We need a small tracked scout robot with a camera mast and a gripper arm. It's for police search and bomb teams who want to look round a corner, and sometimes pull something out, before anyone goes in. We sell through dealers, who demo it, fit spares and do repairs with ordinary hand tools. Plan on 400 a year.

One officer carries it, so 5.5 kg at most, and folded with the antenna off it has to fit a pack space of 310 x 260 x 200 mm. It should do 4.5 km/h, climb a 25 degree ramp and get over a 120 mm kerb. The bare base also gets thrown through doors and windows; count on 150 g at landing. Arm and mast stay off for that, so they must come off together in a few minutes. Fully fitted it runs six hours at 12 W on average and is IP65.

The arm lifts 1.6 kg at full stretch, at least 200 mm out from its shoulder, picks things off the floor, and must not drop its load when power is cut. The jaw has to work upright or on its side; setting that by hand before a run is fine. The mast camera should look out from 250 mm above the floor, and can also be aimed by hand beforehand. The base needs to see all round in the dark, and the operator must be able to listen and talk through it. It has to work with the gear that teams already own: a 2.4 GHz mesh radio with an SMA antenna, and a 19 V charger with a 5.5 mm plug.

---

**What the brief asks in newtons**

I size strength for 4.7 kg, or 46 N; the specified mass is 4.1 kg.
- Ramp: 46 x sin 25° = 19.4 N of pull.
- Arm: 1.6 kg x 9.81 x 0.231 m = 3.6 N m at the fingertips. The arm's own weight adds about 0.6, so 4.2 N m.
- Throw: the bare base, an estimated 2.6 kg, lands with 3.8 kN at 150 g, or 960 N a wheel if all four share it. I use 1200 N a wheel, and 200 g for the battery.

**1. Getting over a kerb with a short robot**

The tracks stand about 97 mm high, so their noses can't climb a 120 mm kerb. Tracks tall enough to roll up it, with their axles above its edge, would stand over 240 mm high and break the folded height. I add two flipper blades, 165 mm long, on the front axle. They fold back along the tracks; turned upright, they reach about 210 mm above the floor.

To lift the nose, the blade tips press down 155 mm ahead of the front axle. With the centre of mass estimated 36 mm ahead of the middle, that takes 46 x 116 / 315 = 17 N, or 2.6 N m. A 1.7 N m gear motor through 19:36 spur teeth gives 3 N m. A friction clutch slips at 4.3 N m, so a fall on a blade doesn't strip the teeth.

One 8 mm axle joins both blades and carries the front wheels. A 1200 N landing at mid-wheel, 26 mm outside the bush, gives 1200 x 26 / 50 = 620 MPa. That is too near the yield of ordinary prehardened bar, so the axle is stainless 420, hardened and then ground.

**2. Track drive without a tensioner**

Each side has a 480 rpm, 0.44 N m motor and a 26:36 spur pair: 347 rpm and 0.58 N m. On an 80 mm wheel that is 5.2 km/h and 29 N for both sides.

Two 61 mm motors don't fit end to end in a hull 94 mm wide inside, so they lie one above the other, 26 mm apart.

The rubber track is moulded short and stretched on by 1.8%. It is driven by friction on serrated rims; guide teeth in a groove keep it on. At the slack end of its tolerance, with 20 N in each run, it needs a friction of only 0.24 to pass the rated pull. So there are no sprocket teeth and no tensioner to clog.

**3. Shafts that leave a sealed box**

Shafts leave the hull and the kit's housing at six places. At each, the shaft runs in a turned cartridge with lip seal and O-ring, so once the shaft is out, bearing and seal are swapped as one unit. The 10 mm drive shafts run in two needle bearings each. At 1200 N on the wheel the shaft sees 1200 x 29.7 / 98 = 364 MPa, which case-hardened 16MnCr5 bears.

**4. Holding the battery at 200 g**

The pack holds 10.8 V x 7 Ah = 75.6 Wh, or 6.3 hours at 12 W. It weighs 295 g, so 200 g means 579 N. A padded wall 5 mm thick and 23 wide stops each end. Reckoned right down to the floor, that gives 579 x 20.5 / 96 = 124 MPa, which 6061-T6 bears. A foam-lined strap holds it down and sideways, but at 1 mm thick it is too weak: 579 N upward, spread along its 70 mm top with both ends held stiffly, gives 579 x 70 / 12 / 2.33 = 1450 MPa, and 5052-H32 yields at about 190. It must be thickened; its size, and that of its feet and screws, is to be worked out for upward and sideways loads.

**5. An arm that holds with the power off**

A planetary motor with a brake would hold too, but only while the brake works. I use a single-start worm on a bronze wheel of 30 teeth: 24 degrees a second and 5.7 N m, against 4.2 needed. With the friction of its thrust collar it locks down to a friction of about 0.05. The price is efficiency, about a quarter, which a slow joint can afford.

A clutch slips at 8 N m, above any rated load. The same worm unit drives mast and finger. At the fingertip, 100 mm out, 5.7 N m gives 57 N of grip.

The shoulder sits in the nose of the housing and the arm swings above the left track. The jaw meets the floor at about 25 degrees below level. A sprung pin locks the gripper at 0 or 90 degrees; a motor there would add over 100 g to the arm for a setting that can be made by hand.

**6. Not tipping over**

A full load at full stretch hangs 245 mm ahead of the front axle: 3.85 N m, against 40 x 0.044 = 1.8 N m from the robot at its specified 4.1 kg. It would tip. With the flippers down and forward they supply the missing 2.1 N m, within their 3. An operator who forgot them on a heavy lift would drop the load, so the controller bars the arm's forward reach until the blades' angle sensor shows them down, and then keeps them there; light lifts wait for them too.

**7. A mast that gives way in a roll-over**

Two 2.5 mm strips of 7075 carry the head. The mast's clutch slips at 2.9 N m, so a landing that pushes the head rearward folds the mast. The 46 N across the head put an estimated 580 N on the mast's bearings, which are rated at 1040 N static. That is the robot's weight at rest; a blow is harder, so bearings and strips must yet be reckoned for one. Pan and tilt are friction joints set by hand.

**8. One kit, one plug**

Arm, mast and their electronics share a housing on a deck plate. Two thumb screws and two socket screws hold it, and a keyed floating connector mates as it is lowered.

**9. Eyes, ears and leads**

Four cameras with infrared lamps look front, rear and sideways; a microphone and a speaker are in the hull's end walls. The radio, SMA antenna socket and charge socket follow the brief. Printed hoods keep leads off the gears. Leads to lid and cover have loops long enough to plug them with the part held 90 mm away.

**How it is made at 400 a year**
- Hull, lid, housing, arm case: milled 6061-T6, anodised. A casting tool isn't justified at 400.
- Wheels (1,600 a year) and flippers (800): injection moulded PA6, with draft. Tracks: compression moulded rubber, parted at mid-width.
- Shafts, cartridges, bushes: turned. Spur gears: hobbed.
- Hoods: printed PA12.
- Bought: motors, bearings, seals, battery, cameras, radio, connectors. The worm wheels are hobbed to order.

**Assembly and service**
1. Build cartridges, motors with brackets, and clutches on the bench.
2. Fit them in the tub; slide in shafts and pin them.
3. Fit hoods, battery and strap; plug the leads and close the lid with ten screws.
4. Add wheels, stretch on the tracks, then fit the flippers.
5. In the kit, bring each wheel to its worm from the side before its shaft enters the cartridge.
6. Fit mast and arm, lower the kit, then screw on the antenna.

Tracks and flippers come off without opening the hull.

**Check against the brief**
- Mass 5.5 kg: met, 4.1 kg specified; 4.7 would still pass.
- Folded size: met, about 276 x 229 x 172 mm.
- 4.5 km/h: not shown over a whole charge. It is 5.2 at the motors' rated 12 V and about 4.7 at the battery's nominal 10.8 V, but 4.5 takes 12 x 4.5 / 5.2 = 10.4 V, and a draining pack sinks below that. The speed there is to be worked out from the motors' curves; if it falls short, the spur pair needs a faster ratio.
- 25 degree ramp: pull met, 29 N against 19.4; grip to be tested.
- 120 mm kerb: to be tested.
- Throw at 150 g: not met on one wheel, nor by the battery's strap, which must be thickened; otherwise to be tested. The battery's end walls hold by calculation, and so do the axles if all four wheels share the landing; one wheel that took all 3.8 kN would bend its axle. Front axle and drive shafts must be thickened to bear that; their sizes, and those of the bearings, seals, wheel hubs, blade inserts, clutch and sensor magnet round them, are to be worked out.
- Kit off in minutes: met, four screws.
- Six hours: to be tested. The pack's nominal capacity gives 6.3 at 12 W, a margin that cold or ageing cells use up. The buyer must say whether six hours applies to them too; if so, the robot needs a larger pack.
- IP65: to be tested.
- 1.6 kg at 200 mm or more: met at about 230 mm, with flippers down.
- Floor pick-up and jaw both ways: met.
- Load held without power: not met at full stretch, otherwise to be tested. Shoulder and finger lock by calculation, but at full stretch the robot also leans on its flippers, whose drive has no brake. It needs one that closes when power goes and holds the drive's full 3 N m, or 3 x 19 / 36 = 1.6 N m at the gearhead; room for it in the hull is to be worked out.
- Camera at 250 mm: met, 270 or more at every forward tilt.
- View all round in the dark: to be tested. It depends on the cameras' field of view and on what wheels and tracks hide from them; these sight lines are to be worked out. Blades that are folded back cover the side cameras, so the controller carries them upright or forward on a run.
- Sound and charger: met.
- Radio: band and SMA socket met; joining the teams' own mesh is to be tested.
- Hand tools: met for tracks, blades, motors and whole cartridges; bearings pressed into a cartridge need a press, so dealers swap the cartridge whole. The battery sits under the lid, so the kit must come off first.
- 400 a year: processes suit it; not costed.

Trade-offs I accept: the head must be tipped back by hand before the mast folds fully, and the worm wheels aren't catalogue parts.

One hazard stays open: there is no separate stop button, so the power button cuts the drives. A risk assessment must show that this is enough, or a stop button must be added.

**To do next**

The model below doesn't yet have the thicker front axle and drive shafts, with the parts round them, the thicker battery strap, or the brake on the flipper drive. These changes and the open points above hold up release, and no robot ships without the controller's two blade rules.

design.py (build123d, millimetres) builds the pieces and their assembly, and ends with product, the parts list, where each made piece names the folder of its shop programs. Its other words: bodies: what moves as one, the first standing still; joins: how the copies of a body hold; joints: a tree, each at 0 in the pose drawn; stops: copies that meet at the end of a range; couples: gears, screws, belts and cables; springs: their two ends; cables: drawn only; order: each copy with the way it comes from, and how far; show: about six seconds of the product at work; yearly: how many are made in a year; spec: the ratings, loads, sizes and flows of such a product; drives: what moves each axis; tools: tool points with their payload. Part 1 of 5:

FILE: design.py
"""Tracked scout robot with flippers, a camera mast and a gripper arm. +x is the flipper end, +y the robot's left."""
import math
from functools import cache

from build123d import *


FLIPPER_DROP, ARM_DROP, FINGER_OPEN, HEAD_DROP, IDLER_TURN = 14, 20, 22.5, 26, 25

# Wheels and tracks; a size called _W is a distance from the robot's middle plane
WHEEL_R, WHEEL_WIDE, WHEEL_W = 40, 38, 60
BELT, CLEAT_H, CLEAT_LONG, CLEAT_THICK, CLEATS = 2, 5, 23, 3.6, 20
GUIDES, GUIDE_H = 66, 5.8
# The track is moulded this far inside the rims, in 85 Shore A. Stretched on by 1.8%, each run pulls 45 N; at the long end of its
# tolerance (ISO 3302 M2) and 30 K warmer still 20 N, with which a wet rim passes more than the drive's rated pull
TRACK_TIGHT = 1.6
AXLE_X, AXLE_Z = 80, WHEEL_R + BELT + CLEAT_H
CLEAT_R = AXLE_Z + TRACK_TIGHT  # over the cleats, once the track is on its wheels
SPOKES, SERRATIONS, HUB_LONG, HUB_HEX = 12, 120, 28, 11
RIM_BAND, GROOVE_R, RING_R = 12, 34, 31.5
SPOKE_LINE = [(10.5, -22), (14.5, -23), (18.5, -21.5), (22, -17), (25, -11), (28.5, -3), (RING_R, 0)]  # radius, degrees
CAP_D, CAP_T = 17, 3

# Flippers
FLIPPER_W, FLIPPER_LONG, FLIPPER_ROOT, FLIPPER_HIGH = 93, 165, 4, 21.5
FLIPPER_WAIST, FLIPPER_HALF, FLIPPER_TIP, FLIPPER_WEB = 38, 26, 6, (15, 18)
INSERT_T, INSERT_PILOT, INSERT_PINS, INSERT_PCD, CAP_SINK = 4.5, 11, 9, 15, 0.8

# Hull
HULL_X, HULL_W, HULL_BOTTOM, HULL_RIM, HULL_WALL, HULL_FLOOR = 104, 50, 15, 63, 3, 17
GASKET_T, GASKET_GAP = 1, 0.8
LID_Z, LID_FLANGE, LID_W, LID_FRONT, LID_REAR, LID_WALL, DECK_Z = HULL_RIM + GASKET_GAP, 67, 44, 89, -96, 2, 88
LID_SCREWS = [(x, y) for x in (-100, -69, 8, 69, 100) for y in (-46.5, 46.5)]
LID_CORNER, BUMPER_W = 120.5, 35  # x + |y| on the lid's slanted front corners
PAD_Z = 23  # top of the floor's bosses
GUARD_T, GUARD_R, GUARD_HALF = 2, 35, 39
SLEEVE_D, SLEEVE_FLANGE, SLEEVE_SLOT = 5, (7.6, 0.5), 5.6  # steel sleeves take the cartridges' screws through the side guards
RAIL, RAIL_Z, RAIL_SCREW = (112, 6, 3.6), 11, 40  # over the inner edge of the track's lower run
PANEL_X, PANEL_Z, PANEL_DEEP, SIDE_RIB = 57, (18, 59), 1, (-24, -10)  # sunk panel in each side of the tub, and the rib under its camera
SIDE_CAMERA, END_CAMERA_Z, LAMP_APART, BEZEL_T, BEZEL_SCREW, LENS_RING = (-23, 39), 79, 12, 3, 19.5, (17, 1)
BEZEL_SPIGOT, BEZEL_PAD, BEZEL_SINK, MOUNT_GROOVE = 3.5, 4.5, 1, 0.75
SOCKET_AT, BUTTON_AT, MIC_AT, TETHER_AT = (-7, 42), (22, 40), (18, 56), (-26, 30)  # y, z on the front face
SOCKET_NICHE, NICHE_DEEP = 19, 0.6
HULL_VENT_AT = (19, 56)  # y, z on the rear face
ANTENNA_AT, ANTENNA_TOP, MOUNT_TOP = (-85, -34), 262, 94
MOUNT_SCREWS = [(-92.5, -26), (-77.5, -41.5)]
PORT_AT, PORT_D, PORT_SCREW, PORT_FLANGE = (-50, 12), 12, 9.5, (26, 15, 1.5)  # payload port
PORT_SCREWS = [(PORT_AT[0] + side * PORT_SCREW, PORT_AT[1]) for side in (-1, 1)]
BATTERY, PAD_T, PAD_SET, STRAP_X, STRAP_WIDE, STRAP_SCREW_W = (57, 68, 38), 1.5, 1, 16, 14, 40  # the strap presses the foam pads to PAD_SET
STRAP_TOP, STRAP_LEG, STRAP_FOOT, STRAP_PAD = HULL_FLOOR + BATTERY[2] + 2 * PAD_SET, BATTERY[1] / 2 + PAD_SET, STRAP_SCREW_W + 3.3, 26
# A flat wall with a rubber pad stops each end of the pack, across both rows of its cells: 1.3 MPa on the pad and 125 in the wall at 200 g
STOP_PAD, STOP_PAD_SET, STOP_WALL_T, STOP_WALL_HALF, STOP_WALL_TOP = (22, 23, 2), 1.7, 5, 11.5, 49
STOP_WALL_X = BATTERY[0] / 2 + STOP_PAD_SET
# Printed hoods shut the gears and the flipper axle off from the leads
HOOD_T, HOOD_GAP, HOOD_PLAY, HOOD_FOOT, CLIP_LONG = 1.2, 1.1, 0.6, 2, 4  # wall; room to what turns and to what stands still
REAR_HOOD_SCREWS, FRONT_HOOD_SCREWS = ([(x, side * y) for side in (-1, 1)] for x, y in ((-32.6, 34.5), (STOP_WALL_X + STOP_WALL_T / 2, 7)))

# Bearing cartridges
SHAFT_D, SHAFT_FLAT, SEAL_B = 8, 7, 4
FLANGE_D, FLANGE_T, PILOT_D, FLANGE_PCD = 32, 4, 20, 26
LEAD_IN = 0.5  # lets the pilot's O-ring into the hull uncut
GLAND_GROW, GLAND_DEEP, GLAND_SEAT = 1.7, 1.3, 2.5  # round a shaft, for an O-ring of 1 that is squeezed by 15%; the shaft's flat begins behind GLAND_SEAT
# On the axles: two HK1010 needle bearings for a drive shaft, or a plain bush for the flipper axle
NEEDLE_BEARING_BORE = 10  # shaft diameter, inside the needles
NEEDLE_BEARING_OD = 14  # outside diameter, once pressed in
NEEDLE_BEARING_L = 10  # width
NEEDLE_BEARING_NEEDLE = 1.5  # needle diameter
NEEDLE_BEARING_N = 18  # needles
NEEDLE_BEARING_WALL = 0.5  # cup wall
NEEDLE_SEAL_B, THRUST_D, THRUST_T = 3, 18, 1
AXLE_IN, AXLE_OUT = 34, 57.5  # the cartridge's ends, from the robot's middle
AXLE_SEAT = NEEDLE_BEARING_OD - 0.04  # holds the cups or the bush, and the seal
# At the shoulder: two 6900 ball bearings, 17 apart; the worm's force on the inner one is 670 N at rated torque, its static rating 1270 N
BIG_D, BIG_FLAT, BIG_OD, BIG_B, BIG_NOSE, BIG_JOURNAL, BIG_RIB = 10, 8.5, 22, 6, 13, 14, 19.5
BIG_PILOT, BIG_FLANGE, BIG_PCD, BIG_IN, BIG_OUT, BIG_TURN = 26, 39, 33, 11, 12, 15  # the bearings end BIG_IN inside and BIG_OUT outside the wall's face
# At the mast: two 6801 ball bearings, 13 apart; the robot's weight of 46 N across the head puts 580 N on them, of a static rating of 1040 N
MAST_D, MAST_OD, MAST_B, MAST_NOSE, MAST_JOURNAL, MAST_RIB, MAST_SEAL_B = 12, 21, 5, 14.4, 15, 19, 3
MAST_PILOT, MAST_FLANGE, MAST_PCD, MAST_IN, MAST_OUT = 25, 37, 31, 15.5, 2.5
RING_LEAD, RING_LEAD_ANGLE, RING_LEAD_R = 0.7, 20, 1  # the housing's mouth is wider than the pilot's O-ring, and is rounded into the bore (ISO 3601-2)
MAST_MOUTH = MAST_PILOT + 2 * RING_LEAD * math.tan(math.radians(RING_LEAD_ANGLE))

# Gear motors and spur stages
MOTOR_D, MOTOR_LONG, TRACK_MOTOR_LONG, MOTOR_BOSS, MOTOR_SCREWS, MOTOR_SHAFT, MOTOR_FLAT, MOTOR_OUT = 22, 58, 61, 12, 17, 4, 3.5, 14
SPUR_M, PINION_Z, GEAR_Z, SPUR_B, SPUR_PLAY, MOTOR_ANGLE = 1, 26, 36, 5, 0.1, 25
SPUR_CD = SPUR_M * (PINION_Z + GEAR_Z) / 2
MOTOR_X = AXLE_X - SPUR_CD * math.cos(math.radians(MOTOR_ANGLE))
MOTOR_DZ = SPUR_CD * math.sin(math.radians(MOTOR_ANGLE))
TRACK_MOTOR_W, FLIPPER_MOTOR_W, BRACKET_FOOT, BRACKET_HALF, BRACKET_T = 19.5, 17, 18.3, 13.9, 3
# The flipper's pinion runs in a bush on either side, and takes only torque from its motor; heights are from the motor's face
FLIPPER_PINION_Z, FLIPPER_ANGLE, PINION_JOURNAL, PINION_BUSH, PINION_CAP, PINION_SEAT = 19, 20, 7, 9, 23, 2.8
PINION_ROOM, PINION_SLOT = (4.4, 10.4), 6
FLIPPER_CD = SPUR_M * (FLIPPER_PINION_Z + GEAR_Z) / 2
FLIPPER_MOTOR_X = AXLE_X - FLIPPER_CD * math.cos(math.radians(FLIPPER_ANGLE))
FLIPPER_MOTOR_DZ = FLIPPER_CD * math.sin(math.radians(FLIPPER_ANGLE))
GEAR_W, GEAR_PIN_W, CLUTCH_W, CLUTCH_PIN_W = 27.9, 23.9, 27, 30.2
CLUTCH_D, CLUTCH_SEAT, CLUTCH_FLATS, CLUTCH_FLANGE, CLUTCH_END, DISC_T, RING_NUT_T = 25, 12, 10, 2, 8, 2, 4
# The ring nuts are set by the torque at which a clutch slips: the flippers' at 4.3 N m and the mast's at 2.9, at a friction of 0.14.
# The shoulder's slips at 8 N m and a friction of 0.1. Its three soft springs are nested and pressed 0.7, to 3770 N or 7.6 MPa on the linings:
# these may wear 0.23 before it slips at the drive's peak of 6.2 N m, and 0.43 before it lets the rated load sink
SPRING_T, SPRING_HIGH, LINING_T = 1.5, (1.82, 1.9), 0.5
BIG_CLUTCH_D, BIG_CLUTCH_FLANGE, SOFT_SPRINGS, SOFT_SPRING_T, SOFT_SPRING_HIGH, SPRING_NESTED = 28, 3, 3, 1, 1.25, 1.04
SENSOR_Y, SENSOR_HOLES, SENSOR_BOARD, SENSOR_CORNER = 11, 39, (46, 14, 1), 6.9
# The ring magnet is set off along the axle, so that its field turns in the chip's plane: an ellipse of 43 by 84 mT. The chip's bias trim rounds it
# (BCT = 258 x (1 - 43 / 84) = 126); it is written to the chip's own memory over SPI, at the board's test pads, before the board is fitted
MAGNET_Y, MAGNET_B = SENSOR_Y + 3, 4

# Circuit boards
BOARD_T, HULL_BOARD, HULL_BOARD_X, HULL_BOARD_HOLES, PROCESSOR_Z, BOARD_APART = 1.6, (78, 72), 5, (70, 64), 78.4, 10
KIT_BOARD, KIT_BOARD_X, KIT_BOARD_HOLES, KIT_BOARD_Y = (92, 42), -58, (84, 34), 28
DRIVE_PLUGS = {"right motor": (-35, -19), "payload": (-35, 0), "left motor": (-35, 19), "flipper motor": (35, -19), "link": (35, -4), "battery": (35, 21),
               "thermistor": (35, 10), "button": (27.5, -22), "sensor": (27.5, -4), "charge": (27.5, 10)}
PROCESSOR_PLUGS = {"left camera": (-35, -22), "video": (-35, -12), "rear camera": (-35, 0), "speaker": (-35, 11), "right camera": (-35, 22),
                   "microphone": (35, -18), "link": (35, -4), "front camera": (35, 8)}
KIT_PLUGS = {"payload": (4, 16.5), "mast motor": (41.5, 0), "shoulder motor": (27, 16.5), "finger motor": (-16, -16.5), "head": (28, -16.5), "mast sensor": (-1, -16.5), "shoulder sensor": (14, -16.5)}
SENSOR_PLUG, RADIO, RADIO_AT = (-10.7, 3.2), (40, 30, 5), (-4, 0)

# Deck plate and kit housing
PLATE_T, PLATE_W, PLATE_REAR, PLATE_FRONT, PLATE_CORNER = 6, 48, -68, 99, 126
KNOB_AT, PLATE_SCREW, DECK_SCREW, DECK_SINK = (83, 43, 84), (-62, -30), (-54, -37.5), 2
HOUSING_SCREWS = [(-58, -3), (-58, 24), (35, -28), (35, 18)]
PIVOT_X, PIVOT_Z, HOUSING_R, HOUSING_TAIL, HOUSING_BLEND, STEP_BLEND = 89, 124, 30, -95, 3, 5
RIGHT_Y, WAIST_Y, STEP_Y, LEFT_Y, KIT_WALL = -40, -12, 10, 36, 2
HOUSING_END = LEFT_Y - KIT_WALL - GASKET_GAP
SHOULDER_X, SHOULDER_Z, SPIGOT_REAR, SPIGOT_PLAY = 94, 129, 62, 0.05  # the cover's spigot fits the nose of the room
FLOOR_PADS = (-4, 35, 74)
STOP_WIDE, STOP_SPAN = 2, (5, 12)  # the cover seats on a stop on either side of each screw
GASKET_BAND, GASKET_PAD = 2, 17  # the cover's gasket is a band along the rim's edge, with a pad round each screw's stops
COVER_SCREWS = [(116.3, 124), (-122.5, 124), *((x, 151.5) for x in range(-90, 75, 41)), *((x, 96.5) for x in (-90, -43, *FLOOR_PADS))]
VENT_AT = (52, -3)
PANELS = [(-64, -18, -24, 22, 3), (2, 44, -50, 11, 3), (30, 70, -50, 11, 1.5), (30, 104, -14, 11, 1.5), (-112, -89, -6, 19, 3)]  # recessed in the top: x from and to, y from and to, depth
CABLE_BLOCK_SCREWS, MAST_LEAD, ARM_LEAD = [(-29, 114), (-24.5, 106.5)], (-14, 111), (25, 108)
GUIDE_SCREWS, GUIDE_EYE, GUIDE_BORE = [(54, 130), (17, 143)], (9, 4.3), 6.5  # the arm's cord slides through two eyes on the cover

# Worm units of mast, shoulder and finger: one worm, on throated wheels; x runs along the worm toward its motor
WORM_PD, WHEEL_PLAY, WORM_TILT = 10, 0.05, 18
HEAVY_M, HEAVY_Z, MAST_Z, HEAVY_B, WHEEL_OVER, HEAVY_CLEAR = 1, 30, 25, 8, 2.6, 2.4  # a wheel lifts out of mesh by HEAVY_CLEAR before it passes the worm
THROAT_SHIFT = 1.65  # of its teeth, outward, at its faces
HEAVY_OD = HEAVY_M * HEAVY_Z + WHEEL_OVER
MAST_CD, HEAVY_CD = ((WORM_PD + HEAVY_M * teeth) / 2 for teeth in (MAST_Z, HEAVY_Z))
BLOCK_FRONT, BLOCK_REAR, BLOCK_T, BLOCK_SCREW = -11, 21, 22, (17.5, 10.2)
GEAR_PLATE_T, SPIGOT_T, SENSOR_POSTS_HIGH, THRUST_AT, THRUST_LONG, SHIM_T = 9, 8, (25, 28), 12.8, 6, 0.2
WHEEL_MID = GEAR_PLATE_T + BLOCK_T / 2  # from the wall's inside
SHAFT_END = WHEEL_MID + HEAVY_B / 2 + CLUTCH_END
SHOULDER_MID = SPIGOT_T + BLOCK_T / 2  # from the cover's outside
SHOULDER_CLUTCH, SENSOR_TURN = 10.5, 50
SHOULDER_END = SHOULDER_MID + HEAVY_B / 2 + SHOULDER_CLUTCH

# Mast; x and z from its pivot
STRIP_T, STRIP_Y, DISC_D, DISC_THICK = 2.5, -49, 29, 2.5
DISC_SCREWS = [(10 * math.cos(math.radians(a)), 10 * math.sin(math.radians(a))) for a in (60, 180, 300)]
KNEE_BOLT, KNEE_SCREWS, STRIP_STUDS = (18, 67), [(21, 54), (11, 44), (17, 30)], [(4, 81), (2, 29)]
PAN_X, PAN_Y, PAN_BOTTOM, PAN_TOP, PAN_SCREWS = 28, -55, 100, 124, [(17, 104), (17, 117)]
TILT_X, TILT_Z, KNUCKLE_Y, KNUCKLE_Z, KNUCKLE_T, EAR_Y = 16, 133, (-61, -49), 135, 4.5, (-49, -42)
MAST_BACK, MAST_AHEAD, HEAD_STOWED = 88, 2, -90  # the mast's range, from upright, and the head's tilt for stowing
STUD_D, STUD_FLATS, TILT_WASHER, TILT_SPRING_HIGH, THUMB_T = 6, 5, (12.5, 1), 0.9, 7

# Camera head; x along its view and z up, from the tilt axis
HEAD_X, HEAD_Y, HEAD_Z, HEAD_BEVEL = (-13, -2.5, 14), (-77, -13), (16.5, 46.5), 4.5
LENS_AT, LAMP_AT, HEAD_LEAD, EAR_BACK = (-60, 31.5), (-28, 31.5), (-19, -43, 30), 5
HEAD_SEAM, GUSSET_HOLE, HEAD_EDGE, SHELL_SEAM = (-44, 1.1, 0.3), (-35.5, 16), 1, 0.5
HEAD_SCREWS = [(-74.2, 19.3), (-74.2, 43.7), (HEAD_SEAM[0], 43.7), (-15.8, 43.7), (-15.8, 19.3)]

# Arm; x along it and z across, from the shoulder axis
ARM_Y, ROOT_HALF, ROOT_REAR, ROLL_X, TUBE_SQUARE = 67, 14, -9, 24, 14
SEAT_RELIEF = 0.1  # block and cap clamp two faces of the tube's square, and stand this far off the other two
ROLL_SHOULDER, ROLL_SHIM = 10, 0.2  # of the roll screw; the shim under its head sets the arm's end play
SHOULDER_DOWN, SHOULDER_BACK, TRACK_CLEAR = 46.5, 178.5, (1.5, 0.7)  # the range, from level; room left to the fitted left track's cleats and to its edge
END_WASHER = (11.9, 2.5)  # holds the arm on its shaft
COVER_Y, CASE_Y, CASE_FLOOR, UNIT_Y = ARM_Y - ROOT_HALF, ARM_Y - 11, ARM_Y + 12, ARM_Y + 1
ROLL_AT = (ARM_Y - 1, 6)  # off the arm's line, so that the rolled arm passes midway between housing and flipper
ROLL_PIN, ROLL_PULL, CLAMP_SCREWS = (9.5, -1), 4, [(ARM_Y - 8, -10.6), (ARM_Y - 8, 10.6)]
ROOT_GUIDE = (13, ARM_Y - 10)  # a third eye for the cord, under the shoulder block
ROLL_RANGE, STOP_R, STOP_ANGLE = 90, 7, 225  # a pin in an arc slot ends the roll
FINGER_X, FINGER_Z, PLUG_X, PLUG_Z, FINGER_PIN = 150, 16, 115, 22, 6.2
HUMP_R, UNIT_Z = HEAVY_OD / 2 + 1.9, FINGER_Z - HEAVY_CD
ARM_SCREWS = [(67, -29), (28, 10), (28, -11), (64, 10), (119.3, 25.5), (163, -29.5), (166.5, 6)]
JAW_SCREWS, JAW_Y, WEB_Y, CHEEK_T, JAW_SEAT = [(161.5, -18.5), (167.5, -25)], (ARM_Y - 4, ARM_Y + 3), (ARM_Y - 2, ARM_Y + 1), 3.5, -14
TIP_GROOVES, TIP_GROOVE = 4, (2.1, 0.5)  # across each fingertip: diameter and depth
YOKE_SCREW, FINGER_SCREWS = (26, 2), [(37.5, 6.2), (37.5, -0.8)]
SQUARE_END, SQUARE_PLAY, FINGER_SEAT, FINGER_FLANGE = 6, 0.06, 12, (15, 2.3)  # end of the finger's shaft, its play in the yoke, and its bushes

SHEATH = 5  # the two grey cords

PITCH = {2: 0.4, 2.5: 0.45, 3: 0.5, 4: 0.7, 5: 0.8, 6: 1}
CLEAR = {2: 2.4, 2.5: 2.9, 3: 3.4, 4: 4.5}
PX, NX, PY, NY, PZ, NZ = (1, 0, 0), (-1, 0, 0), (0, 1, 0), (0, -1, 0), (0, 0, 1), (0, 0, -1)
ON_BASE = (Align.CENTER, Align.CENTER, Align.MIN)
CUT = Mode.SUBTRACT


# ---------------------------------------------------------------- sketch and feature helpers

def polar(r, degrees):
    return r * math.cos(math.radians(degrees)), r * math.sin(math.radians(degrees))


FLANGE_TURNS = (90, 210, 330)
FLANGE_HOLES, BIG_HOLES, MAST_HOLES = ([polar(pcd / 2, a + turn) for a in FLANGE_TURNS] for pcd, turn in ((FLANGE_PCD, 0), (BIG_PCD, 0), (MAST_PCD, 180)))


def outline(*corners):
    """A face from corners (x, y) or (x, y, radius)."""
    points, bends = [Vector(c[0], c[1]) for c in corners], []
    for k, corner in enumerate(corners):
        p, r = points[k], corner[2] if len(corner) > 2 else 0
        a, b = (points[k - 1] - p).normalized(), (points[(k + 1) % len(points)] - p).normalized()
        half = math.acos(a.dot(b)) / 2
        bends.append((p + a * (r / math.tan(half)), p + (a + b).normalized() * (r / math.sin(half) - r), p + b * (r / math.tan(half))) if r else (p, p, p))
    edges = []
    for (start, middle, end), following in zip(bends, bends[1:] + bends[:1]):
        if (end - start).length > 1e-6:
            edges.append(Edge.make_three_point_arc(start, middle, end))
        if (following[0] - end).length > 1e-6:
            edges.append(Edge.make_line(end, following[0]))
    face = Face(Wire(edges))
    return face if face.normal_at().Z > 0 else -face


def box_outline(x0, x1, y0, y1, r=0):
    return outline((x0, y0, r), (x1, y0, r), (x1, y1, r), (x0, y1, r))


def belt_outline(*circles):
    """A face drawn tight round circles (x, y, radius), which are listed anticlockwise."""
    ways = [math.degrees(math.atan2(b[1] - a[1], b[0] - a[0]) - math.acos((a[2] - b[2]) / math.dist(a[:2], b[:2]))) for a, b in zip(circles, circles[1:] + circles[:1])]
    corners = []
    for (x, y, r), coming, going in zip(circles, ways[-1:] + ways, ways):
        half = (going - coming) % 360 / 2
        dx, dy = polar(r / math.cos(math.radians(half)), coming + half)
        corners.append((x + dx, y + dy, r))
    return outline(*corners)


def mirrored(*half):
    """Corners above the x axis, followed by their images below it."""
    return [*half, *((c[0], -c[1], *c[2:]) for c in reversed(half))]


def disc(d, at=(0, 0)):
    return Face(Wire.make_circle(d / 2, Plane((*at, 0))))


def d_shape(d, over_flat):
    """A round with one flat, which faces +x."""
    x = over_flat - d / 2
    y = math.sqrt(d * d / 4 - x * x)
    return Face(Wire([Edge.make_three_point_arc((x, y), (-d / 2, 0), (x, -y)), Edge.make_line((x, -y), (x, y))]))


def square(side, r=0):
    return box_outline(-side / 2, side / 2, -side / 2, side / 2, r)


def hexagon(across):
    return outline(*(polar(across / math.sqrt(3), 60 * k) for k in range(6)))


def along_z(face, z0, z1, mode=Mode.ADD, taper=0):
    """Extrudes an (x, y) sketch from z0 to z1."""
    return extrude(Plane.XY.offset(z0) * face, amount=z1 - z0, mode=mode, taper=taper)


def along_y(face, y0, y1, mode=Mode.ADD):
    """Extrudes an (x, z) sketch from y0 to y1."""
    return extrude(Plane.XZ.offset(-y0) * face, amount=y1 - y0, dir=PY, mode=mode)


def along_x(face, x0, x1, mode=Mode.ADD):
    """Extrudes a (y, z) sketch from x0 to x1."""
    return extrude(Plane.YZ.offset(x0) * face, amount=x1 - x0, dir=PX, mode=mode)


def turned(*profile):
    """Revolves corners (diameter, z) or (diameter, z, radius) about Z."""
    revolve(Plane.XZ * outline(*((c[0] / 2, *c[1:]) for c in profile)), Axis.Z)


def bore(d, depth, way, *spots, mode=CUT):
    with Locations(*(Plane(p, z_dir=way) for p in spots)):
        Cylinder(d / 2, depth, align=ON_BASE, mode=mode)


def boss(d, height, way, *spots):
    bore(d, height, way, *spots, mode=Mode.ADD)


def tap(d, depth, way, *spots):
    """Blind tapped holes, their tap drill two pitches deeper."""
    bore(d, depth, way, *spots)
    bore(d - PITCH[d], depth + 2 * PITCH[d], way, *spots)


def cone(wide, narrow, way, *spots):
    """Countersinks of 90 degrees."""
    with Locations(*(Plane(p, z_dir=way) for p in spots)):
        Cone(wide / 2, narrow / 2, (wide - narrow) / 2, align=ON_BASE, mode=CUT)


def sunk(d, depth, way, *spots):
    """Clearance holes for ISO 10642 screws."""
    bore(CLEAR[d], depth, way, *spots)
    cone(2.24 * d, CLEAR[d], way, *spots)


def at_x(x, spots):
    return [(x, y, z) for y, z in spots]


def at_y(y, spots):
    return [(x, y, z) for x, z in spots]


def at_z(z, spots):
    return [(x, y, z) for x, y in spots]


def corners_of(size, x=0, y=0):
    return [(x + i * size[0] / 2, y + j * size[1] / 2) for i in (-1, 1) for j in (-1, 1)]


def edges_at(part, axis, value):
    """The edges that lie in the plane where x (0), y (1) or z (2) has this value."""
    return part.edges().filter_by(lambda e: all(abs(tuple(e @ t)[axis] - value) < 1e-4 for t in (0, 0.4, 1)))


def gear_outline(module, teeth, backlash=SPUR_PLAY, shift=0.0, outside=math.inf):
    """Involute teeth of 20 degrees, the first on +x; shift moves them outward, as toward the faces of a throated wheel."""
    pitch = module * teeth / 2
    base, root, tip = pitch * math.cos(math.radians(20)), pitch + shift - 1.25 * module, min(pitch + shift + module, outside / 2)
    middle, thick = root + (tip - root) * 1.25 / 2.25, math.pi * module / 2 - backlash + 2 * shift * math.tan(math.radians(20))

    def involute(r):
        angle = math.acos(min(base / r, 1))
        return math.tan(angle) - angle

    def half(r):
        return math.degrees(thick / (2 * pitch) + involute(pitch) - involute(r))

    edges, step = [], 360 / teeth
    for a in (k * step for k in range(teeth)):
        edges.append(Edge.make_three_point_arc(*(polar(r, a - half(r)) for r in (root, middle, tip))))
        edges.append(Edge.make_line(polar(tip, a - half(tip)), polar(tip, a + half(tip))))
        edges.append(Edge.make_three_point_arc(*(polar(r, a + half(r)) for r in (tip, middle, root))))
        edges.append(Edge.make_line(polar(root, a + half(root)), polar(root, a + step - half(root))))
    return Face(Wire(edges))


# ---------------------------------------------------------------- running gear; z points away from the robot

def spoke_window(thick, grow):
    """The opening between two spokes of this thickness; grow widens it at hub and rim."""
    def flank(turn, side):
        line = [(r + grow * (k == len(SPOKE_LINE) - 1) - grow * (k == 0), a) for k, (r, a) in enumerate(SPOKE_LINE)]
        swell = (1.1, 1, 1.05, 1.2, 1.35, 1.25, 1.5)  # thicker where the spoke leans, and at both roots
        return [polar(r, turn + a + side * math.degrees(thick * s / 2 / r)) for (r, a), s in zip(line, swell)]

    step = 360 / SPOKES
    a, b = flank(0, 1), flank(step, -1)
    return Face(Wire([Edge.make_spline(a), Edge.make_three_point_arc(a[-1], polar(RING_R + grow, step / 2), b[-1]), Edge.make_spline(b[::-1]),
                      Edge.make_three_point_arc(b[0], polar(SPOKE_LINE[0][0] - 1.7 - grow, SPOKE_LINE[0][1] + step / 2), a[0])]))


def rim_pocket(shrink):
    inner, outer, step = RING_R + 1.7 + shrink, WHEEL_R - 1.9 - shrink, 360 / SPOKES
    a, b = (math.degrees((0.7 + shrink) / r) for r in (inner, outer))
    return Face(Wire([Edge.make_line(polar(inner, a), polar(outer, b)), Edge.make_three_point_arc(polar(outer, b), polar(outer, step / 2), polar(outer, step - b)),
                      Edge.make_line(polar(outer, step - b), polar(inner, step - a)), Edge.make_three_point_arc(polar(inner, step - a), polar(inner, step / 2), polar(inner, a))]))


def serrated(r):
    return outline(*(polar(r * (1 - 0.01 * (k % 2)), 180 * k / SERRATIONS) for k in range(2 * SERRATIONS)))


@cache
def make_wheel():
    far_band, pocket = WHEEL_WIDE - RIM_BAND, 10.5
    with BuildPart() as wheel:
        for face, edge in ((0, RIM_BAND), (WHEEL_WIDE, far_band)):  # serrated bands that grip the track
            loft([Pos(0, 0, face) * serrated(WHEEL_R - 0.15), Pos(0, 0, edge) * serrated(WHEEL_R)], ruled=True)
        rim, root = 2 * WHEEL_R - 1.6, 2 * GROOVE_R
        turned((0, RIM_BAND), (rim, RIM_BAND), (root, RIM_BAND + 2), (root, far_band - 2), (rim, far_band), (0, far_band))  # groove for the guide teeth
        dish = outline((0, HUB_LONG), (RING_R - 1, HUB_LONG, 7), (RING_R + 0.5, WHEEL_WIDE), (0, WHEEL_WIDE))
        revolve(Plane.XZ * dish, Axis.Z, mode=CUT)
        window = loft([spoke_window(2.2, -0.3), Pos(0, 0, WHEEL_WIDE) * spoke_window(1.4, 0.15)], ruled=True, mode=Mode.PRIVATE)
        pockets = [loft([Pos(0, 0, a) * rim_pocket(0), Pos(0, 0, b) * rim_pocket(0.2)], ruled=True, mode=Mode.PRIVATE) for a, b in ((0, pocket), (WHEEL_WIDE, WHEEL_WIDE - pocket))]
        with PolarLocations(0, SPOKES):
            add([window, *pockets], mode=CUT)
        along_z(hexagon(HUB_HEX), 0, HUB_LONG, CUT)
    return wheel.part


def on_track(share):
    """A frame on the track's inside at this share of its length, from the middle of the upper run: x along it, y outward."""
    r = WHEEL_R + BELT / 2
    lap = 2 * AXLE_X + math.pi * r
    turns, s = divmod(share * 2 * lap + AXLE_X, lap)
    bend = math.degrees(max(s - 2 * AXLE_X, 0) / r)
    return Rot(0, 0, 180 * turns) * Pos(min(s, 2 * AXLE_X) - AXLE_X, 0) * Rot(0, 0, -bend) * Pos(0, WHEEL_R)


@cache
def make_track():
    half, top = WHEEL_WIDE / 2, BELT + CLEAT_H
    with BuildPart() as cleat:
        along_x(outline((1, -CLEAT_LONG / 2), (top, 1 - CLEAT_LONG / 2, 3.5), (top, CLEAT_LONG / 2 - 1, 3.5), (1, CLEAT_LONG / 2)), -CLEAT_THICK / 2, CLEAT_THICK / 2)
        fillet([e for x in (-1, 1) for e in edges_at(cleat, 0, x * CLEAT_THICK / 2) if e.center().Y > 1.5], 1.2)
    with BuildPart() as guide:
        loft([Plane.XZ.offset(-1) * box_outline(-2, 2, -6.3, 6.3), Plane.XZ.offset(GUIDE_H) * box_outline(-1, 1, -3.5, 3.5)], ruled=True)
    with BuildPart() as track:
        with BuildSketch(Plane.XY.offset(-half)):
            SlotCenterToCenter(2 * AXLE_X, 2 * (WHEEL_R + BELT))
            SlotCenterToCenter(2 * AXLE_X, 2 * (WHEEL_R - TRACK_TIGHT), mode=CUT)
        extrude(amount=WHEEL_WIDE)
        row = half - 1 - CLEAT_LONG / 2
        with Locations(*(on_track(k / (2 * CLEATS)) * Pos(0, 0, -row if k % 2 else row) for k in range(2 * CLEATS))):  # two staggered rows
            add(cleat.part)
        with Locations(*(on_track((k + 0.5) / GUIDES) for k in range(GUIDES))):
            add(guide.part)
    return track.part


def flipper_plan(inset=0.0):
    return outline(*mirrored((inset - 17, 24 - inset, 8 - inset), (FLIPPER_WAIST, FLIPPER_HALF - inset, 60), (FLIPPER_LONG - inset, FLIPPER_TIP - inset, 5.5 - inset)))


def flipper_slot(side, grow=0.0):
    return outline(*((x, side * y, r + grow) for x, y, r in ((-2 - grow, 10.5 - grow, 1), (44 + 4 * grow, 10.5 - grow, 0.6), (22, 17 + grow, 20), (-2 - grow, 17 + grow, 1))))


# Undersides of the outer legs and the middle leg. They rise at different places: a linkage that gives way in a side fall.
OUTER_LEG, MIDDLE_LEG, LEG_W = [(3, 0, 7), (12.5, 17.5, 5), (44, FLIPPER_WEB[0], 40)], [(18, 0, 7), (29, FLIPPER_WEB[0], 5)], 11


@cache
def make_flipper():
    low, high = FLIPPER_WEB
    with BuildPart() as flipper:
        outer = outline((-18, 0), *OUTER_LEG, (170, low), (170, high), (45, high, 40), (10.5, FLIPPER_HIGH, 8.5), (0.6, FLIPPER_ROOT, 3), (-18, FLIPPER_ROOT))
        middle = outline((-18, 0), *MIDDLE_LEG, (170, low), (170, high), (27, high, 8), (16.5, FLIPPER_ROOT, 3), (-18, FLIPPER_ROOT))
        along_y(middle, -LEG_W, LEG_W)
        for side in (-1, 1):
            along_y(outer, side * LEG_W, side * 30)
            rows = [(24, FLIPPER_HALF - 0.8, 16.9, 20), (FLIPPER_WAIST + 6, FLIPPER_HALF - 1, 16, FLIPPER_HIGH), (FLIPPER_LONG + 1, 5.8, 16, FLIPPER_HIGH - 1)]
            loft([Plane.YZ.offset(x) * outline(*((side * (y + dy), z) for dy, z in ((2, z0), (2, z1), (-2.2, z1), (-5, high - 0.4), (-5, high - 0.9), (-2.2, z0)))) for x, y, z0, z1 in rows], ruled=True)  # stiffening bead
        along_y(outline((FLIPPER_LONG - 5, high - 0.5), (170, high - 0.5), (170, FLIPPER_HIGH - 1.2), (FLIPPER_LONG - 2.5, FLIPPER_HIGH - 1.2)), -9, 9)  # bead across the tip
        loft([flipper_plan(), Pos(0, 0, 23) * flipper_plan(0.4)], ruled=True, mode=Mode.INTERSECT)
        for side in (-1, 1):
            loft([flipper_slot(side), Pos(0, 0, 23) * flipper_slot(side, 0.4)], ruled=True, mode=CUT)
        bore(INSERT_PILOT + 0.1, FLIPPER_ROOT, PZ, (0, 0, 0))
        bore(CAP_D + 0.4, CAP_SINK, NZ, (0, 0, FLIPPER_ROOT))
        bore(2.05, 2.2, PZ, *at_z(0, INSERT_HOLES))
    return flipper.part


INSERT_HOLES = [polar(INSERT_PCD / 2, 360 * k / INSERT_PINS) for k in range(INSERT_PINS)]


def make_flipper_insert():
    with BuildPart() as insert:
        turned((0, -INSERT_T), (19.4, -INSERT_T), (20, 0.3 - INSERT_T), (20, 0), (INSERT_PILOT, 0), (INSERT_PILOT, 2.7), (INSERT_PILOT - 0.6, 3), (0, 3))
        along_z(d_shape(SHAFT_D + 0.02, SHAFT_FLAT + 0.02), -INSERT_T, 3, CUT)
        bore(2, INSERT_T, NZ, *at_z(0, INSERT_HOLES))
    return insert.part


def make_hub_cap():
    with BuildPart() as cap:
        turned((0, 0), (CAP_D, 0), (CAP_D, 1.2), (11, CAP_T), (0, CAP_T))
        sunk(4, CAP_T, NZ, (0, 0, CAP_T))
    return cap.part


def make_idler_bush():
    with BuildPart() as bush:
        back = AXLE_OUT + 0.2 - WHEEL_W
        turned((0, back), (THRUST_D, back), (THRUST_D, -0.5), (16, -0.5), (16, 0), (0, 0))  # the step clears the wheel's gate
        along_z(hexagon(HUB_HEX - 0.04), 0, HUB_LONG + 0.2)
        bore(SHAFT_D + 0.1, 40, PZ, (0, 0, -3))
    return bush.part


def make_side_guard():
    with BuildPart() as guard:
        end = AXLE_X + 28.5
        with BuildSketch():
            add(outline(*mirrored((-end, GUARD_R - 1, GUARD_R - 2), (-45, GUARD_HALF, 60), (45, GUARD_HALF, 60), (end, GUARD_R - 1, GUARD_R - 2))))
            add(outline((-43, 4, 9), (-47, -33, 14), (25, -33, 14), (21, 4, 9)), mode=CUT)  # window for the side camera
            add(disc(16, (KNOB_AT[0] + 6, GUARD_HALF)), mode=CUT)  # room to draw the deck knob
            add(box_outline(-58, 58, 17, GUARD_HALF - 6, 7), mode=CUT)  # lightening window under the track
            for x in (-AXLE_X, AXLE_X):  # slots for the sleeves
                for a, b in FLANGE_HOLES:
                    SlotCenterPoint((x + a / 2, b / 2), (x + a, b), SLEEVE_SLOT, mode=CUT)
        extrude(amount=GUARD_T)
        for x in (-AXLE_X, AXLE_X):
            bore(THRUST_D + 0.6, GUARD_T, PZ, (x, 0, 0))
        bore(CLEAR[2], GUARD_T, PZ, *((x, RAIL_Z - AXLE_Z, 0) for x in (-RAIL_SCREW, RAIL_SCREW)))
    return guard.part


def make_guard_sleeve():
    """It stands on the cartridge's flange and takes the screw's preload; its own flange only keeps the side guard in place."""
    flange, thick = SLEEVE_FLANGE
    with BuildPart() as sleeve:
        turned((3.2, 0), (SLEEVE_D, 0), (SLEEVE_D, GUARD_T), (flange, GUARD_T), (flange, GUARD_T + thick), (3.2, GUARD_T + thick))
    return sleeve.part


def make_skid_rail():
    long, wide, high = RAIL
    with BuildPart() as rail:
        along_z(box_outline(-long / 2, long / 2, -high / 2, high / 2, 1.6), 0, wide)
        fillet(edges_at(rail, 2, wide), 1.5)
        bore(2, wide, PZ, (-RAIL_SCREW, 0, 0), (RAIL_SCREW, 0, 0))
    return rail.part


# ---------------------------------------------------------------- hull, in the robot's frame

BRACKET_SCREWS = [(x + side * BRACKET_FOOT, y) for x, y in ((-MOTOR_X, 1 - TRACK_MOTOR_W), (-MOTOR_X, TRACK_MOTOR_W - 1), (FLIPPER_MOTOR_X, 1 - FLIPPER_MOTOR_W)) for side in (-1, 1)]
SENSOR_POSTS = [(AXLE_X, SENSOR_Y + side * SENSOR_HOLES / 2) for side in (-1, 1)]
SPEAKER_HOLES = [(0, AXLE_Z), *((y, AXLE_Z + z) for y, z in (polar(5, 60 * k) for k in range(6)))]


def hull_plan():
    return box_outline(-HULL_X, HULL_X, -HULL_W, HULL_W, 3)


def hull_room():
    """Thick pads carry the cartridges and the lid's screws."""
    x, y, r = HULL_X - HULL_WALL, HULL_W - HULL_WALL, 5.2
    return outline(*mirrored((x, 33, r), (93, 41, r), (65, 41, 2), (59, y, r), (16, y, r), (12.5, 43.5, 2), (3.5, 43.5, 2), (0, y, r), (-59, y, r), (-65, 41, 2), (-93, 41, r), (-x, 33, r)))


def camera_opening(play=0.0):
    return box_outline(play - 15.7, 15.7 - play, play - 7, 7 - play, 3.2)


def side_panel():
    """It leaves a land for the camera's gasket, on top of the rib."""
    (x, z), (low, high), (a, b) = SIDE_CAMERA, PANEL_Z, SIDE_RIB
    rear, front, under, over = x - 24, x + 24, z - 10, z + 10
    return outline((-PANEL_X, low, 3.2), (a, low, 3.2), (a, under, 3.2), (rear, under, 6), (rear, over, 6), (front, over, 6), (front, under, 6), (b, under, 3.2), (b, low, 3.2),
                   (PANEL_X, low, 3.2), (PANEL_X, high, 3.2), (-PANEL_X, high, 3.2))


@cache
def make_tub():
    with BuildPart() as tub:
        along_z(outline(*mirrored((HULL_X, 35, 3), (96, HULL_W, 3), (-96, HULL_W, 3), (-HULL_X, 35, 3))), HULL_BOTTOM, HULL_RIM)
        along_z(hull_plan(), 50, HULL_RIM)  # ears for the corner screws
        for end in (-1, 1):  # ramps under both ends
            along_y(outline((end * HULL_X, HULL_BOTTOM + 11), (end * HULL_X, HULL_BOTTOM), (end * (HULL_X - 11), HULL_BOTTOM)), -HULL_W, HULL_W, CUT)
        along_z(hull_room(), 28, HULL_RIM, CUT)
        along_z(hull_room() & outline(*mirrored((97, 36.9, 5.2), (92.9, 41, 5.2), (70, 41), (70, 60), (-70, 60), (-70, 41), (-92.9, 41, 5.2), (-97, 36.9, 5.2))), PAD_Z, 28, CUT)
        with BuildSketch(Plane.XY.offset(HULL_FLOOR)):  # floor, between bosses and ledges
            y = HULL_W - HULL_WALL
            add(outline(*mirrored((92, 41, 5.2), (65, 41, 2), (59, y, 5.2), (24, y, 5.2), (24, 35, 2), (0, 35, 2), (0, y, 5.2), (-59, y, 5.2), (-65, 41, 2), (-92, 41, 5.2))))
            with Locations(*BRACKET_SCREWS[:4:2], *REAR_HOOD_SCREWS):
                Circle(3.4, mode=CUT)
            (rear, half), (front, right) = BRACKET_SCREWS[3:5]  # ledges under the battery's walls
            add(box_outline(rear - 3.4, -STOP_WALL_X, -half - 3.4, half + 3.4, 3.3), mode=CUT)
            add(outline((STOP_WALL_X, right - 3.4, 3.3), (front + 3.4, right - 3.4, 3.3), (front + 3.4, right + 3.4, 3.3), (STOP_WALL_X + STOP_WALL_T, right + 12, 10),
                        (STOP_WALL_X + STOP_WALL_T, STOP_WALL_HALF, 1), (STOP_WALL_X, STOP_WALL_HALF, 1)), mode=CUT)
            x, y = (v - 3.4 for v in SENSOR_POSTS[1])
            add(outline((x - 5, 45), (x - 5, 41), (x, 41, 4.2), (x, y, 3.3), (92, y, 4.2), (92, y - 5), (95, y - 5), (95, 45)), mode=CUT)
            a, b = Vector(BRACKET_SCREWS[5]), Vector(SENSOR_POSTS[0])
            SlotCenterPoint((a + b) / 2, b, 6.8, mode=CUT)
        extrude(amount=PAD_Z - HULL_FLOOR, mode=CUT)
        tap(3, 5.8, NZ, *at_z(PAD_Z, [*BRACKET_SCREWS, (STRAP_X, STRAP_SCREW_W), (STRAP_X, -STRAP_SCREW_W)]))
        for end in (-1, 1):  # the battery's walls
            along_z(box_outline(end * STOP_WALL_X, end * (STOP_WALL_X + STOP_WALL_T), -STOP_WALL_HALF, STOP_WALL_HALF, 1), PAD_Z, STOP_WALL_TOP)
        tap(2.5, 5.7, NZ, *at_z(PAD_Z, SENSOR_POSTS + REAR_HOOD_SCREWS), *at_z(STOP_WALL_TOP, FRONT_HOOD_SCREWS))
        tap(2.5, 5, NZ, *at_z(HULL_RIM, LID_SCREWS))
        for side, way in ((-1, PY), (1, NY)):
            y = side * HULL_W
            for x in (-AXLE_X, AXLE_X):
                bore(PILOT_D, 9, way, (x, y, AXLE_Z))
                cone(PILOT_D + 2 * LEAD_IN, PILOT_D, way, (x, y, AXLE_Z))
                tap(3, 6.8, way, *((x + a, y, AXLE_Z + b) for a, b in FLANGE_HOLES))
                along_y(box_outline(*sorted(math.copysign(v, x) for v in (66, 91)), 19, 33.5, 3.2), y, side * (HULL_W - 6.5), CUT)  # lightens the pad
            along_y(side_panel(), y, side * (HULL_W - PANEL_DEEP), CUT)
            x, z = SIDE_CAMERA
            along_y(Pos(x, z) * camera_opening(), y, side * (HULL_W - HULL_WALL), CUT)
            bore(2.5, HULL_WALL, way, (x - BEZEL_SCREW, y, z), (x + BEZEL_SCREW, y, z))
        y, z, r = *SOCKET_AT, SOCKET_NICHE / 2
        along_x(outline((y - r, HULL_BOTTOM), (y + r, HULL_BOTTOM), (y + r, z + r, r - 0.1), (y - r, z + r, r - 0.1)), HULL_X - NICHE_DEEP, HULL_X, CUT)
        bore(12.1, HULL_WALL, NX, (HULL_X, *SOCKET_AT))
        bore(16, HULL_WALL, NX, (HULL_X, *BUTTON_AT))  # M16 x 1
        bore(4, HULL_WALL, NX, (HULL_X, *MIC_AT))
        bore(2.5, HULL_WALL, NX, (HULL_X, *TETHER_AT))
        bore(2.5, HULL_WALL, PX, *at_x(-HULL_X, SPEAKER_HOLES))
        bore(6, HULL_WALL, PX, (-HULL_X, *HULL_VENT_AT))  # M6 x 0.75
    return tub.part


def make_hull_gasket():
    with BuildPart() as gasket:
        along_z(hull_plan() - hull_room(), 0, GASKET_T)
        bore(2.6, GASKET_T, PZ, *at_z(0, LID_SCREWS))
    return gasket.part


def camera_holes(way, at):
    """Seat of the window, and holes for the lens and two infrared lamps."""
    frame = Plane(at, x_dir=PY if way[0] else PX, z_dir=way)
    lamps = [frame.from_local_coords((side * LAMP_APART, 0, 0)) for side in (-1, 1)]
    bore(13.1, 1, way, at)
    bore(10.5, 4, way, at)
    bore(6, 4, way, *lamps)
    cone(7.6, 6, way, *lamps)


KNOB_WAYS = [(-math.sqrt(0.5), -side * math.sqrt(0.5), 0) for side in (-1, 1)]
KNOB_SPOTS = [Vector(KNOB_AT[0], side * KNOB_AT[1], KNOB_AT[2]) for side in (-1, 1)]
KNOB_REACH = (PLATE_CORNER - LID_CORNER) * math.sqrt(0.5)  # from the plate's ear to the lid
HULL_BOARD_POSTS = corners_of(HULL_BOARD_HOLES, HULL_BOARD_X)


def port_flange(grow=0.0):
    x, y = PORT_FLANGE[0] / 2 + grow, PORT_FLANGE[1] / 2 + grow
    return box_outline(-x, x, -y, y, 5 + grow)


def in_lid_crease(p):
    on_wall, on_flange = p.X < LID_FRONT + 1e-3 and LID_FLANGE < p.Z < LID_FLANGE + 6, abs(p.Z - LID_FLANGE) < 1e-3
    return 78 < p.X < HULL_X - 3 and abs(p.Y) < BUMPER_W + 6 and (on_wall or on_flange)

@cache
def make_lid():
    inside, roof = LID_W - LID_WALL, DECK_Z - LID_WALL
    with BuildPart() as lid:
        along_z(outline(*mirrored((LID_FRONT, LID_CORNER - LID_FRONT, 3), (LID_CORNER - LID_W, LID_W, 3), (LID_REAR, LID_W, 3))), LID_FLANGE, DECK_Z)
        along_z(hull_plan(), LID_Z, LID_FLANGE)
        for y in (-BUMPER_W, BUMPER_W):  # bumpers, blended into wall and flange
            add(Pos(0, y, LID_FLANGE) * revolve(outline((76, 0), (100.5, 0), (100.5, 5.5, 4.5), (76, 5.5)), Axis.X, 180, mode=Mode.PRIVATE))
        fillet([e for e in lid.edges() if in_lid_crease(e @ 0.5)], 2.5)
        for corner, top in ((LID_CORNER - 4.5, KNOB_AT[2] - 4.5), (LID_CORNER - 15.5, roof)):  # the corners are thick under the roof, where the deck knobs' blind holes end
            front = LID_FRONT - LID_WALL
            along_z(outline(*mirrored((front, corner - front, 4.2), (corner - inside, inside, 4.2), (-68, inside, 4.2), (-68, 22, 3), (LID_REAR + LID_WALL, 22, 4.2))), LID_Z, top, CUT)
        along_z(box_outline(LID_REAR + LID_WALL, -55, 10, inside, 4.2), LID_Z, roof, CUT)
        along_z(box_outline(60, 90, -33, -16, 4.2), LID_Z, LID_Z + 1.6, CUT)  # room over the flipper gear
        along_z(box_outline(-93, -55, -40, 40, 4.2), LID_Z, 78, CUT)  # room over the track gears
        boss(6, roof - PROCESSOR_Z - BOARD_T, NZ, *at_z(roof, HULL_BOARD_POSTS))
        along_z(outline((-72, -22), (-49, -22, 3), (-49, -inside, 4.2), (-41, -inside), (-41, -inside - 1), (-72, -inside - 1)), roof - 5.5, roof)  # boss for the deck plate's screws
        along_z(Pos(*PORT_AT) * port_flange(0.5), roof - 4, roof)
        tap(2.5, 5.2, PZ, *at_z(PROCESSOR_Z + BOARD_T, HULL_BOARD_POSTS))
        bore(CLEAR[2.5], 4, NZ, *at_z(LID_FLANGE, LID_SCREWS))
        camera_holes(NX, (LID_FRONT, 0, END_CAMERA_Z))
        camera_holes(PX, (LID_REAR, 0, END_CAMERA_Z))
        tap(2.5, 5, NZ, *at_z(DECK_Z, MOUNT_SCREWS))
        tap(3, 5, NZ, *at_z(DECK_Z, [PLATE_SCREW, DECK_SCREW]))
        bore(6, 12, NZ, (*ANTENNA_AT, DECK_Z))
        bore(PORT_D + 0.1, LID_WALL + 4, NZ, (*PORT_AT, DECK_Z))
        tap(2.5, 3.3, NZ, *at_z(DECK_Z, PORT_SCREWS))
        for spot, way in zip(KNOB_SPOTS, KNOB_WAYS):
            tap(4, 7.2, way, spot + Vector(way) * KNOB_REACH)
    return lid.part


BEZEL_HOLES = [(-BEZEL_SCREW, 0), (BEZEL_SCREW, 0)]


def bezel_outline():
    return box_outline(-23.5, 23.5, -9.5, 9.5, 6)


def make_bezel_gasket():
    with BuildPart() as gasket:
        along_z(bezel_outline() - camera_opening(), 0, GASKET_T)
        bore(BEZEL_PAD + 0.2, GASKET_T, PZ, *at_z(0, BEZEL_HOLES))
    return gasket.part


def make_camera_bezel():
    """A spigot in the hull's opening keeps it from bowing, and a pad under each screw sets the gasket's squeeze."""
    ring_d, top = LENS_RING[0], BEZEL_T + LENS_RING[1]
    with BuildPart() as bezel:
        along_z(bezel_outline(), 0, BEZEL_T)
        boss(ring_d, top, PZ, (0, 0, 0))
        along_z(camera_opening(0.3), -BEZEL_SPIGOT, 0)
        boss(BEZEL_PAD, GASKET_GAP, NZ, *at_z(0, BEZEL_HOLES))
        bore(13.1, top - BEZEL_T + 1, NZ, (0, 0, top))
        bore(10.5, top + BEZEL_SPIGOT, NZ, (0, 0, top))
        bore(6, BEZEL_T + BEZEL_SPIGOT, NZ, (-LAMP_APART, 0, BEZEL_T), (LAMP_APART, 0, BEZEL_T))
        bore(5, BEZEL_SINK, NZ, *at_z(BEZEL_T, BEZEL_HOLES))
        bore(CLEAR[2.5], BEZEL_T + GASKET_GAP, NZ, *at_z(BEZEL_T, BEZEL_HOLES))
    return bezel.part


def make_antenna_mount():
    with BuildPart() as mount:
        plan = box_outline(LID_REAR, -74, -47, -23, 2)
        along_z(plan, DECK_Z, MOUNT_TOP)
        along_z(plan & box_outline(-100, -60, -60, -LID_W - 0.1), 74, DECK_Z)  # skirt that clocks it on the lid
        bore(8, MOUNT_TOP - DECK_Z, NZ, (*ANTENNA_AT, MOUNT_TOP))  # M8 x 0.75
        bore(11, MOUNT_GROOVE, PZ, (*ANTENNA_AT, DECK_Z))  # O-ring 9 x 1
        bore(CLEAR[2.5], MOUNT_TOP - DECK_Z, NZ, *at_z(MOUNT_TOP, MOUNT_SCREWS))
    return mount.part


def make_battery_strap():
    top, leg, foot = STRAP_TOP, STRAP_LEG, STRAP_FOOT
    with BuildPart() as strap:
        half = [(foot, PAD_Z), (foot, PAD_Z + 1), (leg + 1, PAD_Z + 1, 1), (leg + 1, top + 1, 2)]
        under = [(leg, top, 1), (leg, PAD_Z, 2)]
        along_x(outline(*half, *((-c[0], *c[1:]) for c in half[::-1]), *((-c[0], *c[1:]) for c in under[::-1]), *under), -STRAP_WIDE / 2, STRAP_WIDE / 2)
        bore(CLEAR[3], 1, PZ, (0, STRAP_SCREW_W, PAD_Z), (0, -STRAP_SCREW_W, PAD_Z))
    return strap.part


def make_battery_pad():
    with BuildPart() as pad:
        along_z(box_outline(0.3 - STOP_WALL_X, STOP_WALL_X - 0.3, -BATTERY[1] / 2 - 0.7, BATTERY[1] / 2 + 0.7, 5), 0, PAD_T)
    return pad.part


def make_strap_pad():
    with BuildPart() as pad:
        along_z(box_outline(-STRAP_WIDE / 2, STRAP_WIDE / 2, -STRAP_PAD / 2, STRAP_PAD / 2, 2), 0, PAD_T)
    return pad.part


def make_stop_pad():
    wide, high, thick = STOP_PAD
    with BuildPart() as pad:
        along_z(box_outline(-wide / 2, wide / 2, -high / 2, high / 2, 2), 0, thick)
    return pad.part


# ---------------------------------------------------------------- drives in the hull

def ball_cartridge(bearing, rib, seal, inner, outer, pilot, flange, nose, holes):
    """z = 0 is the wall's outside. The outer bearing is pressed into an N7 bore and shut in by the seal; the inner one is held by retaining compound."""
    (od, wide), d, groove, end = bearing, pilot - 0.02, pilot - 1.6, outer + seal
    with BuildPart() as cartridge:
        turned((od + 0.6, -inner), (d - 1, -inner), (d, 0.5 - inner), (d, -2), (groove, -2), (groove, -0.6), (d, -0.6), (d, 0), (flange, 0), (flange, FLANGE_T - 0.4),
               (flange - 0.8, FLANGE_T), (nose, FLANGE_T), (nose, end - 0.5), (nose - 1, end), (od + 0.6, end), (od, end - 0.3), (od, outer - wide),
               (rib, outer - wide), (rib, wide - inner), (od + 0.03, wide - inner), (od + 0.03, 0.3 - inner))
        bore(CLEAR[3], FLANGE_T, PZ, *at_z(0, holes))
    return cartridge.part


def make_cartridge():
    return ball_cartridge((MAST_OD, MAST_B), MAST_RIB, MAST_SEAL_B, MAST_IN, MAST_OUT, MAST_PILOT, MAST_FLANGE, MAST_PILOT - 1, MAST_HOLES)


def make_shoulder_cartridge():
    return ball_cartridge((BIG_OD, BIG_B), BIG_RIB, SEAL_B, BIG_IN, BIG_OUT, BIG_PILOT, BIG_FLANGE, BIG_PILOT, BIG_HOLES)


def make_axle_cartridge():
    """z = 0 is the wall's outside. Its bore is tight, for drawn cups in aluminium, and runs out through the side guard to the wheel."""
    inner, outer, pilot, groove = AXLE_IN - HULL_W, AXLE_OUT - HULL_W, PILOT_D - 0.02, PILOT_D - 1.6
    with BuildPart() as cartridge:
        turned((AXLE_SEAT + 0.4, inner), (pilot - 1, inner), (pilot, inner + 0.5), (pilot, -2), (groove, -2), (groove, -0.6), (pilot, -0.6), (pilot, 0), (FLANGE_D, 0), (FLANGE_D, FLANGE_T - 0.4),
               (FLANGE_D - 0.8, FLANGE_T), (THRUST_D, FLANGE_T), (THRUST_D, outer), (AXLE_SEAT + 0.4, outer), (AXLE_SEAT, outer - 0.2), (AXLE_SEAT, inner + 0.2))
        bore(CLEAR[3], FLANGE_T, PZ, *at_z(0, FLANGE_HOLES))
    return cartridge.part
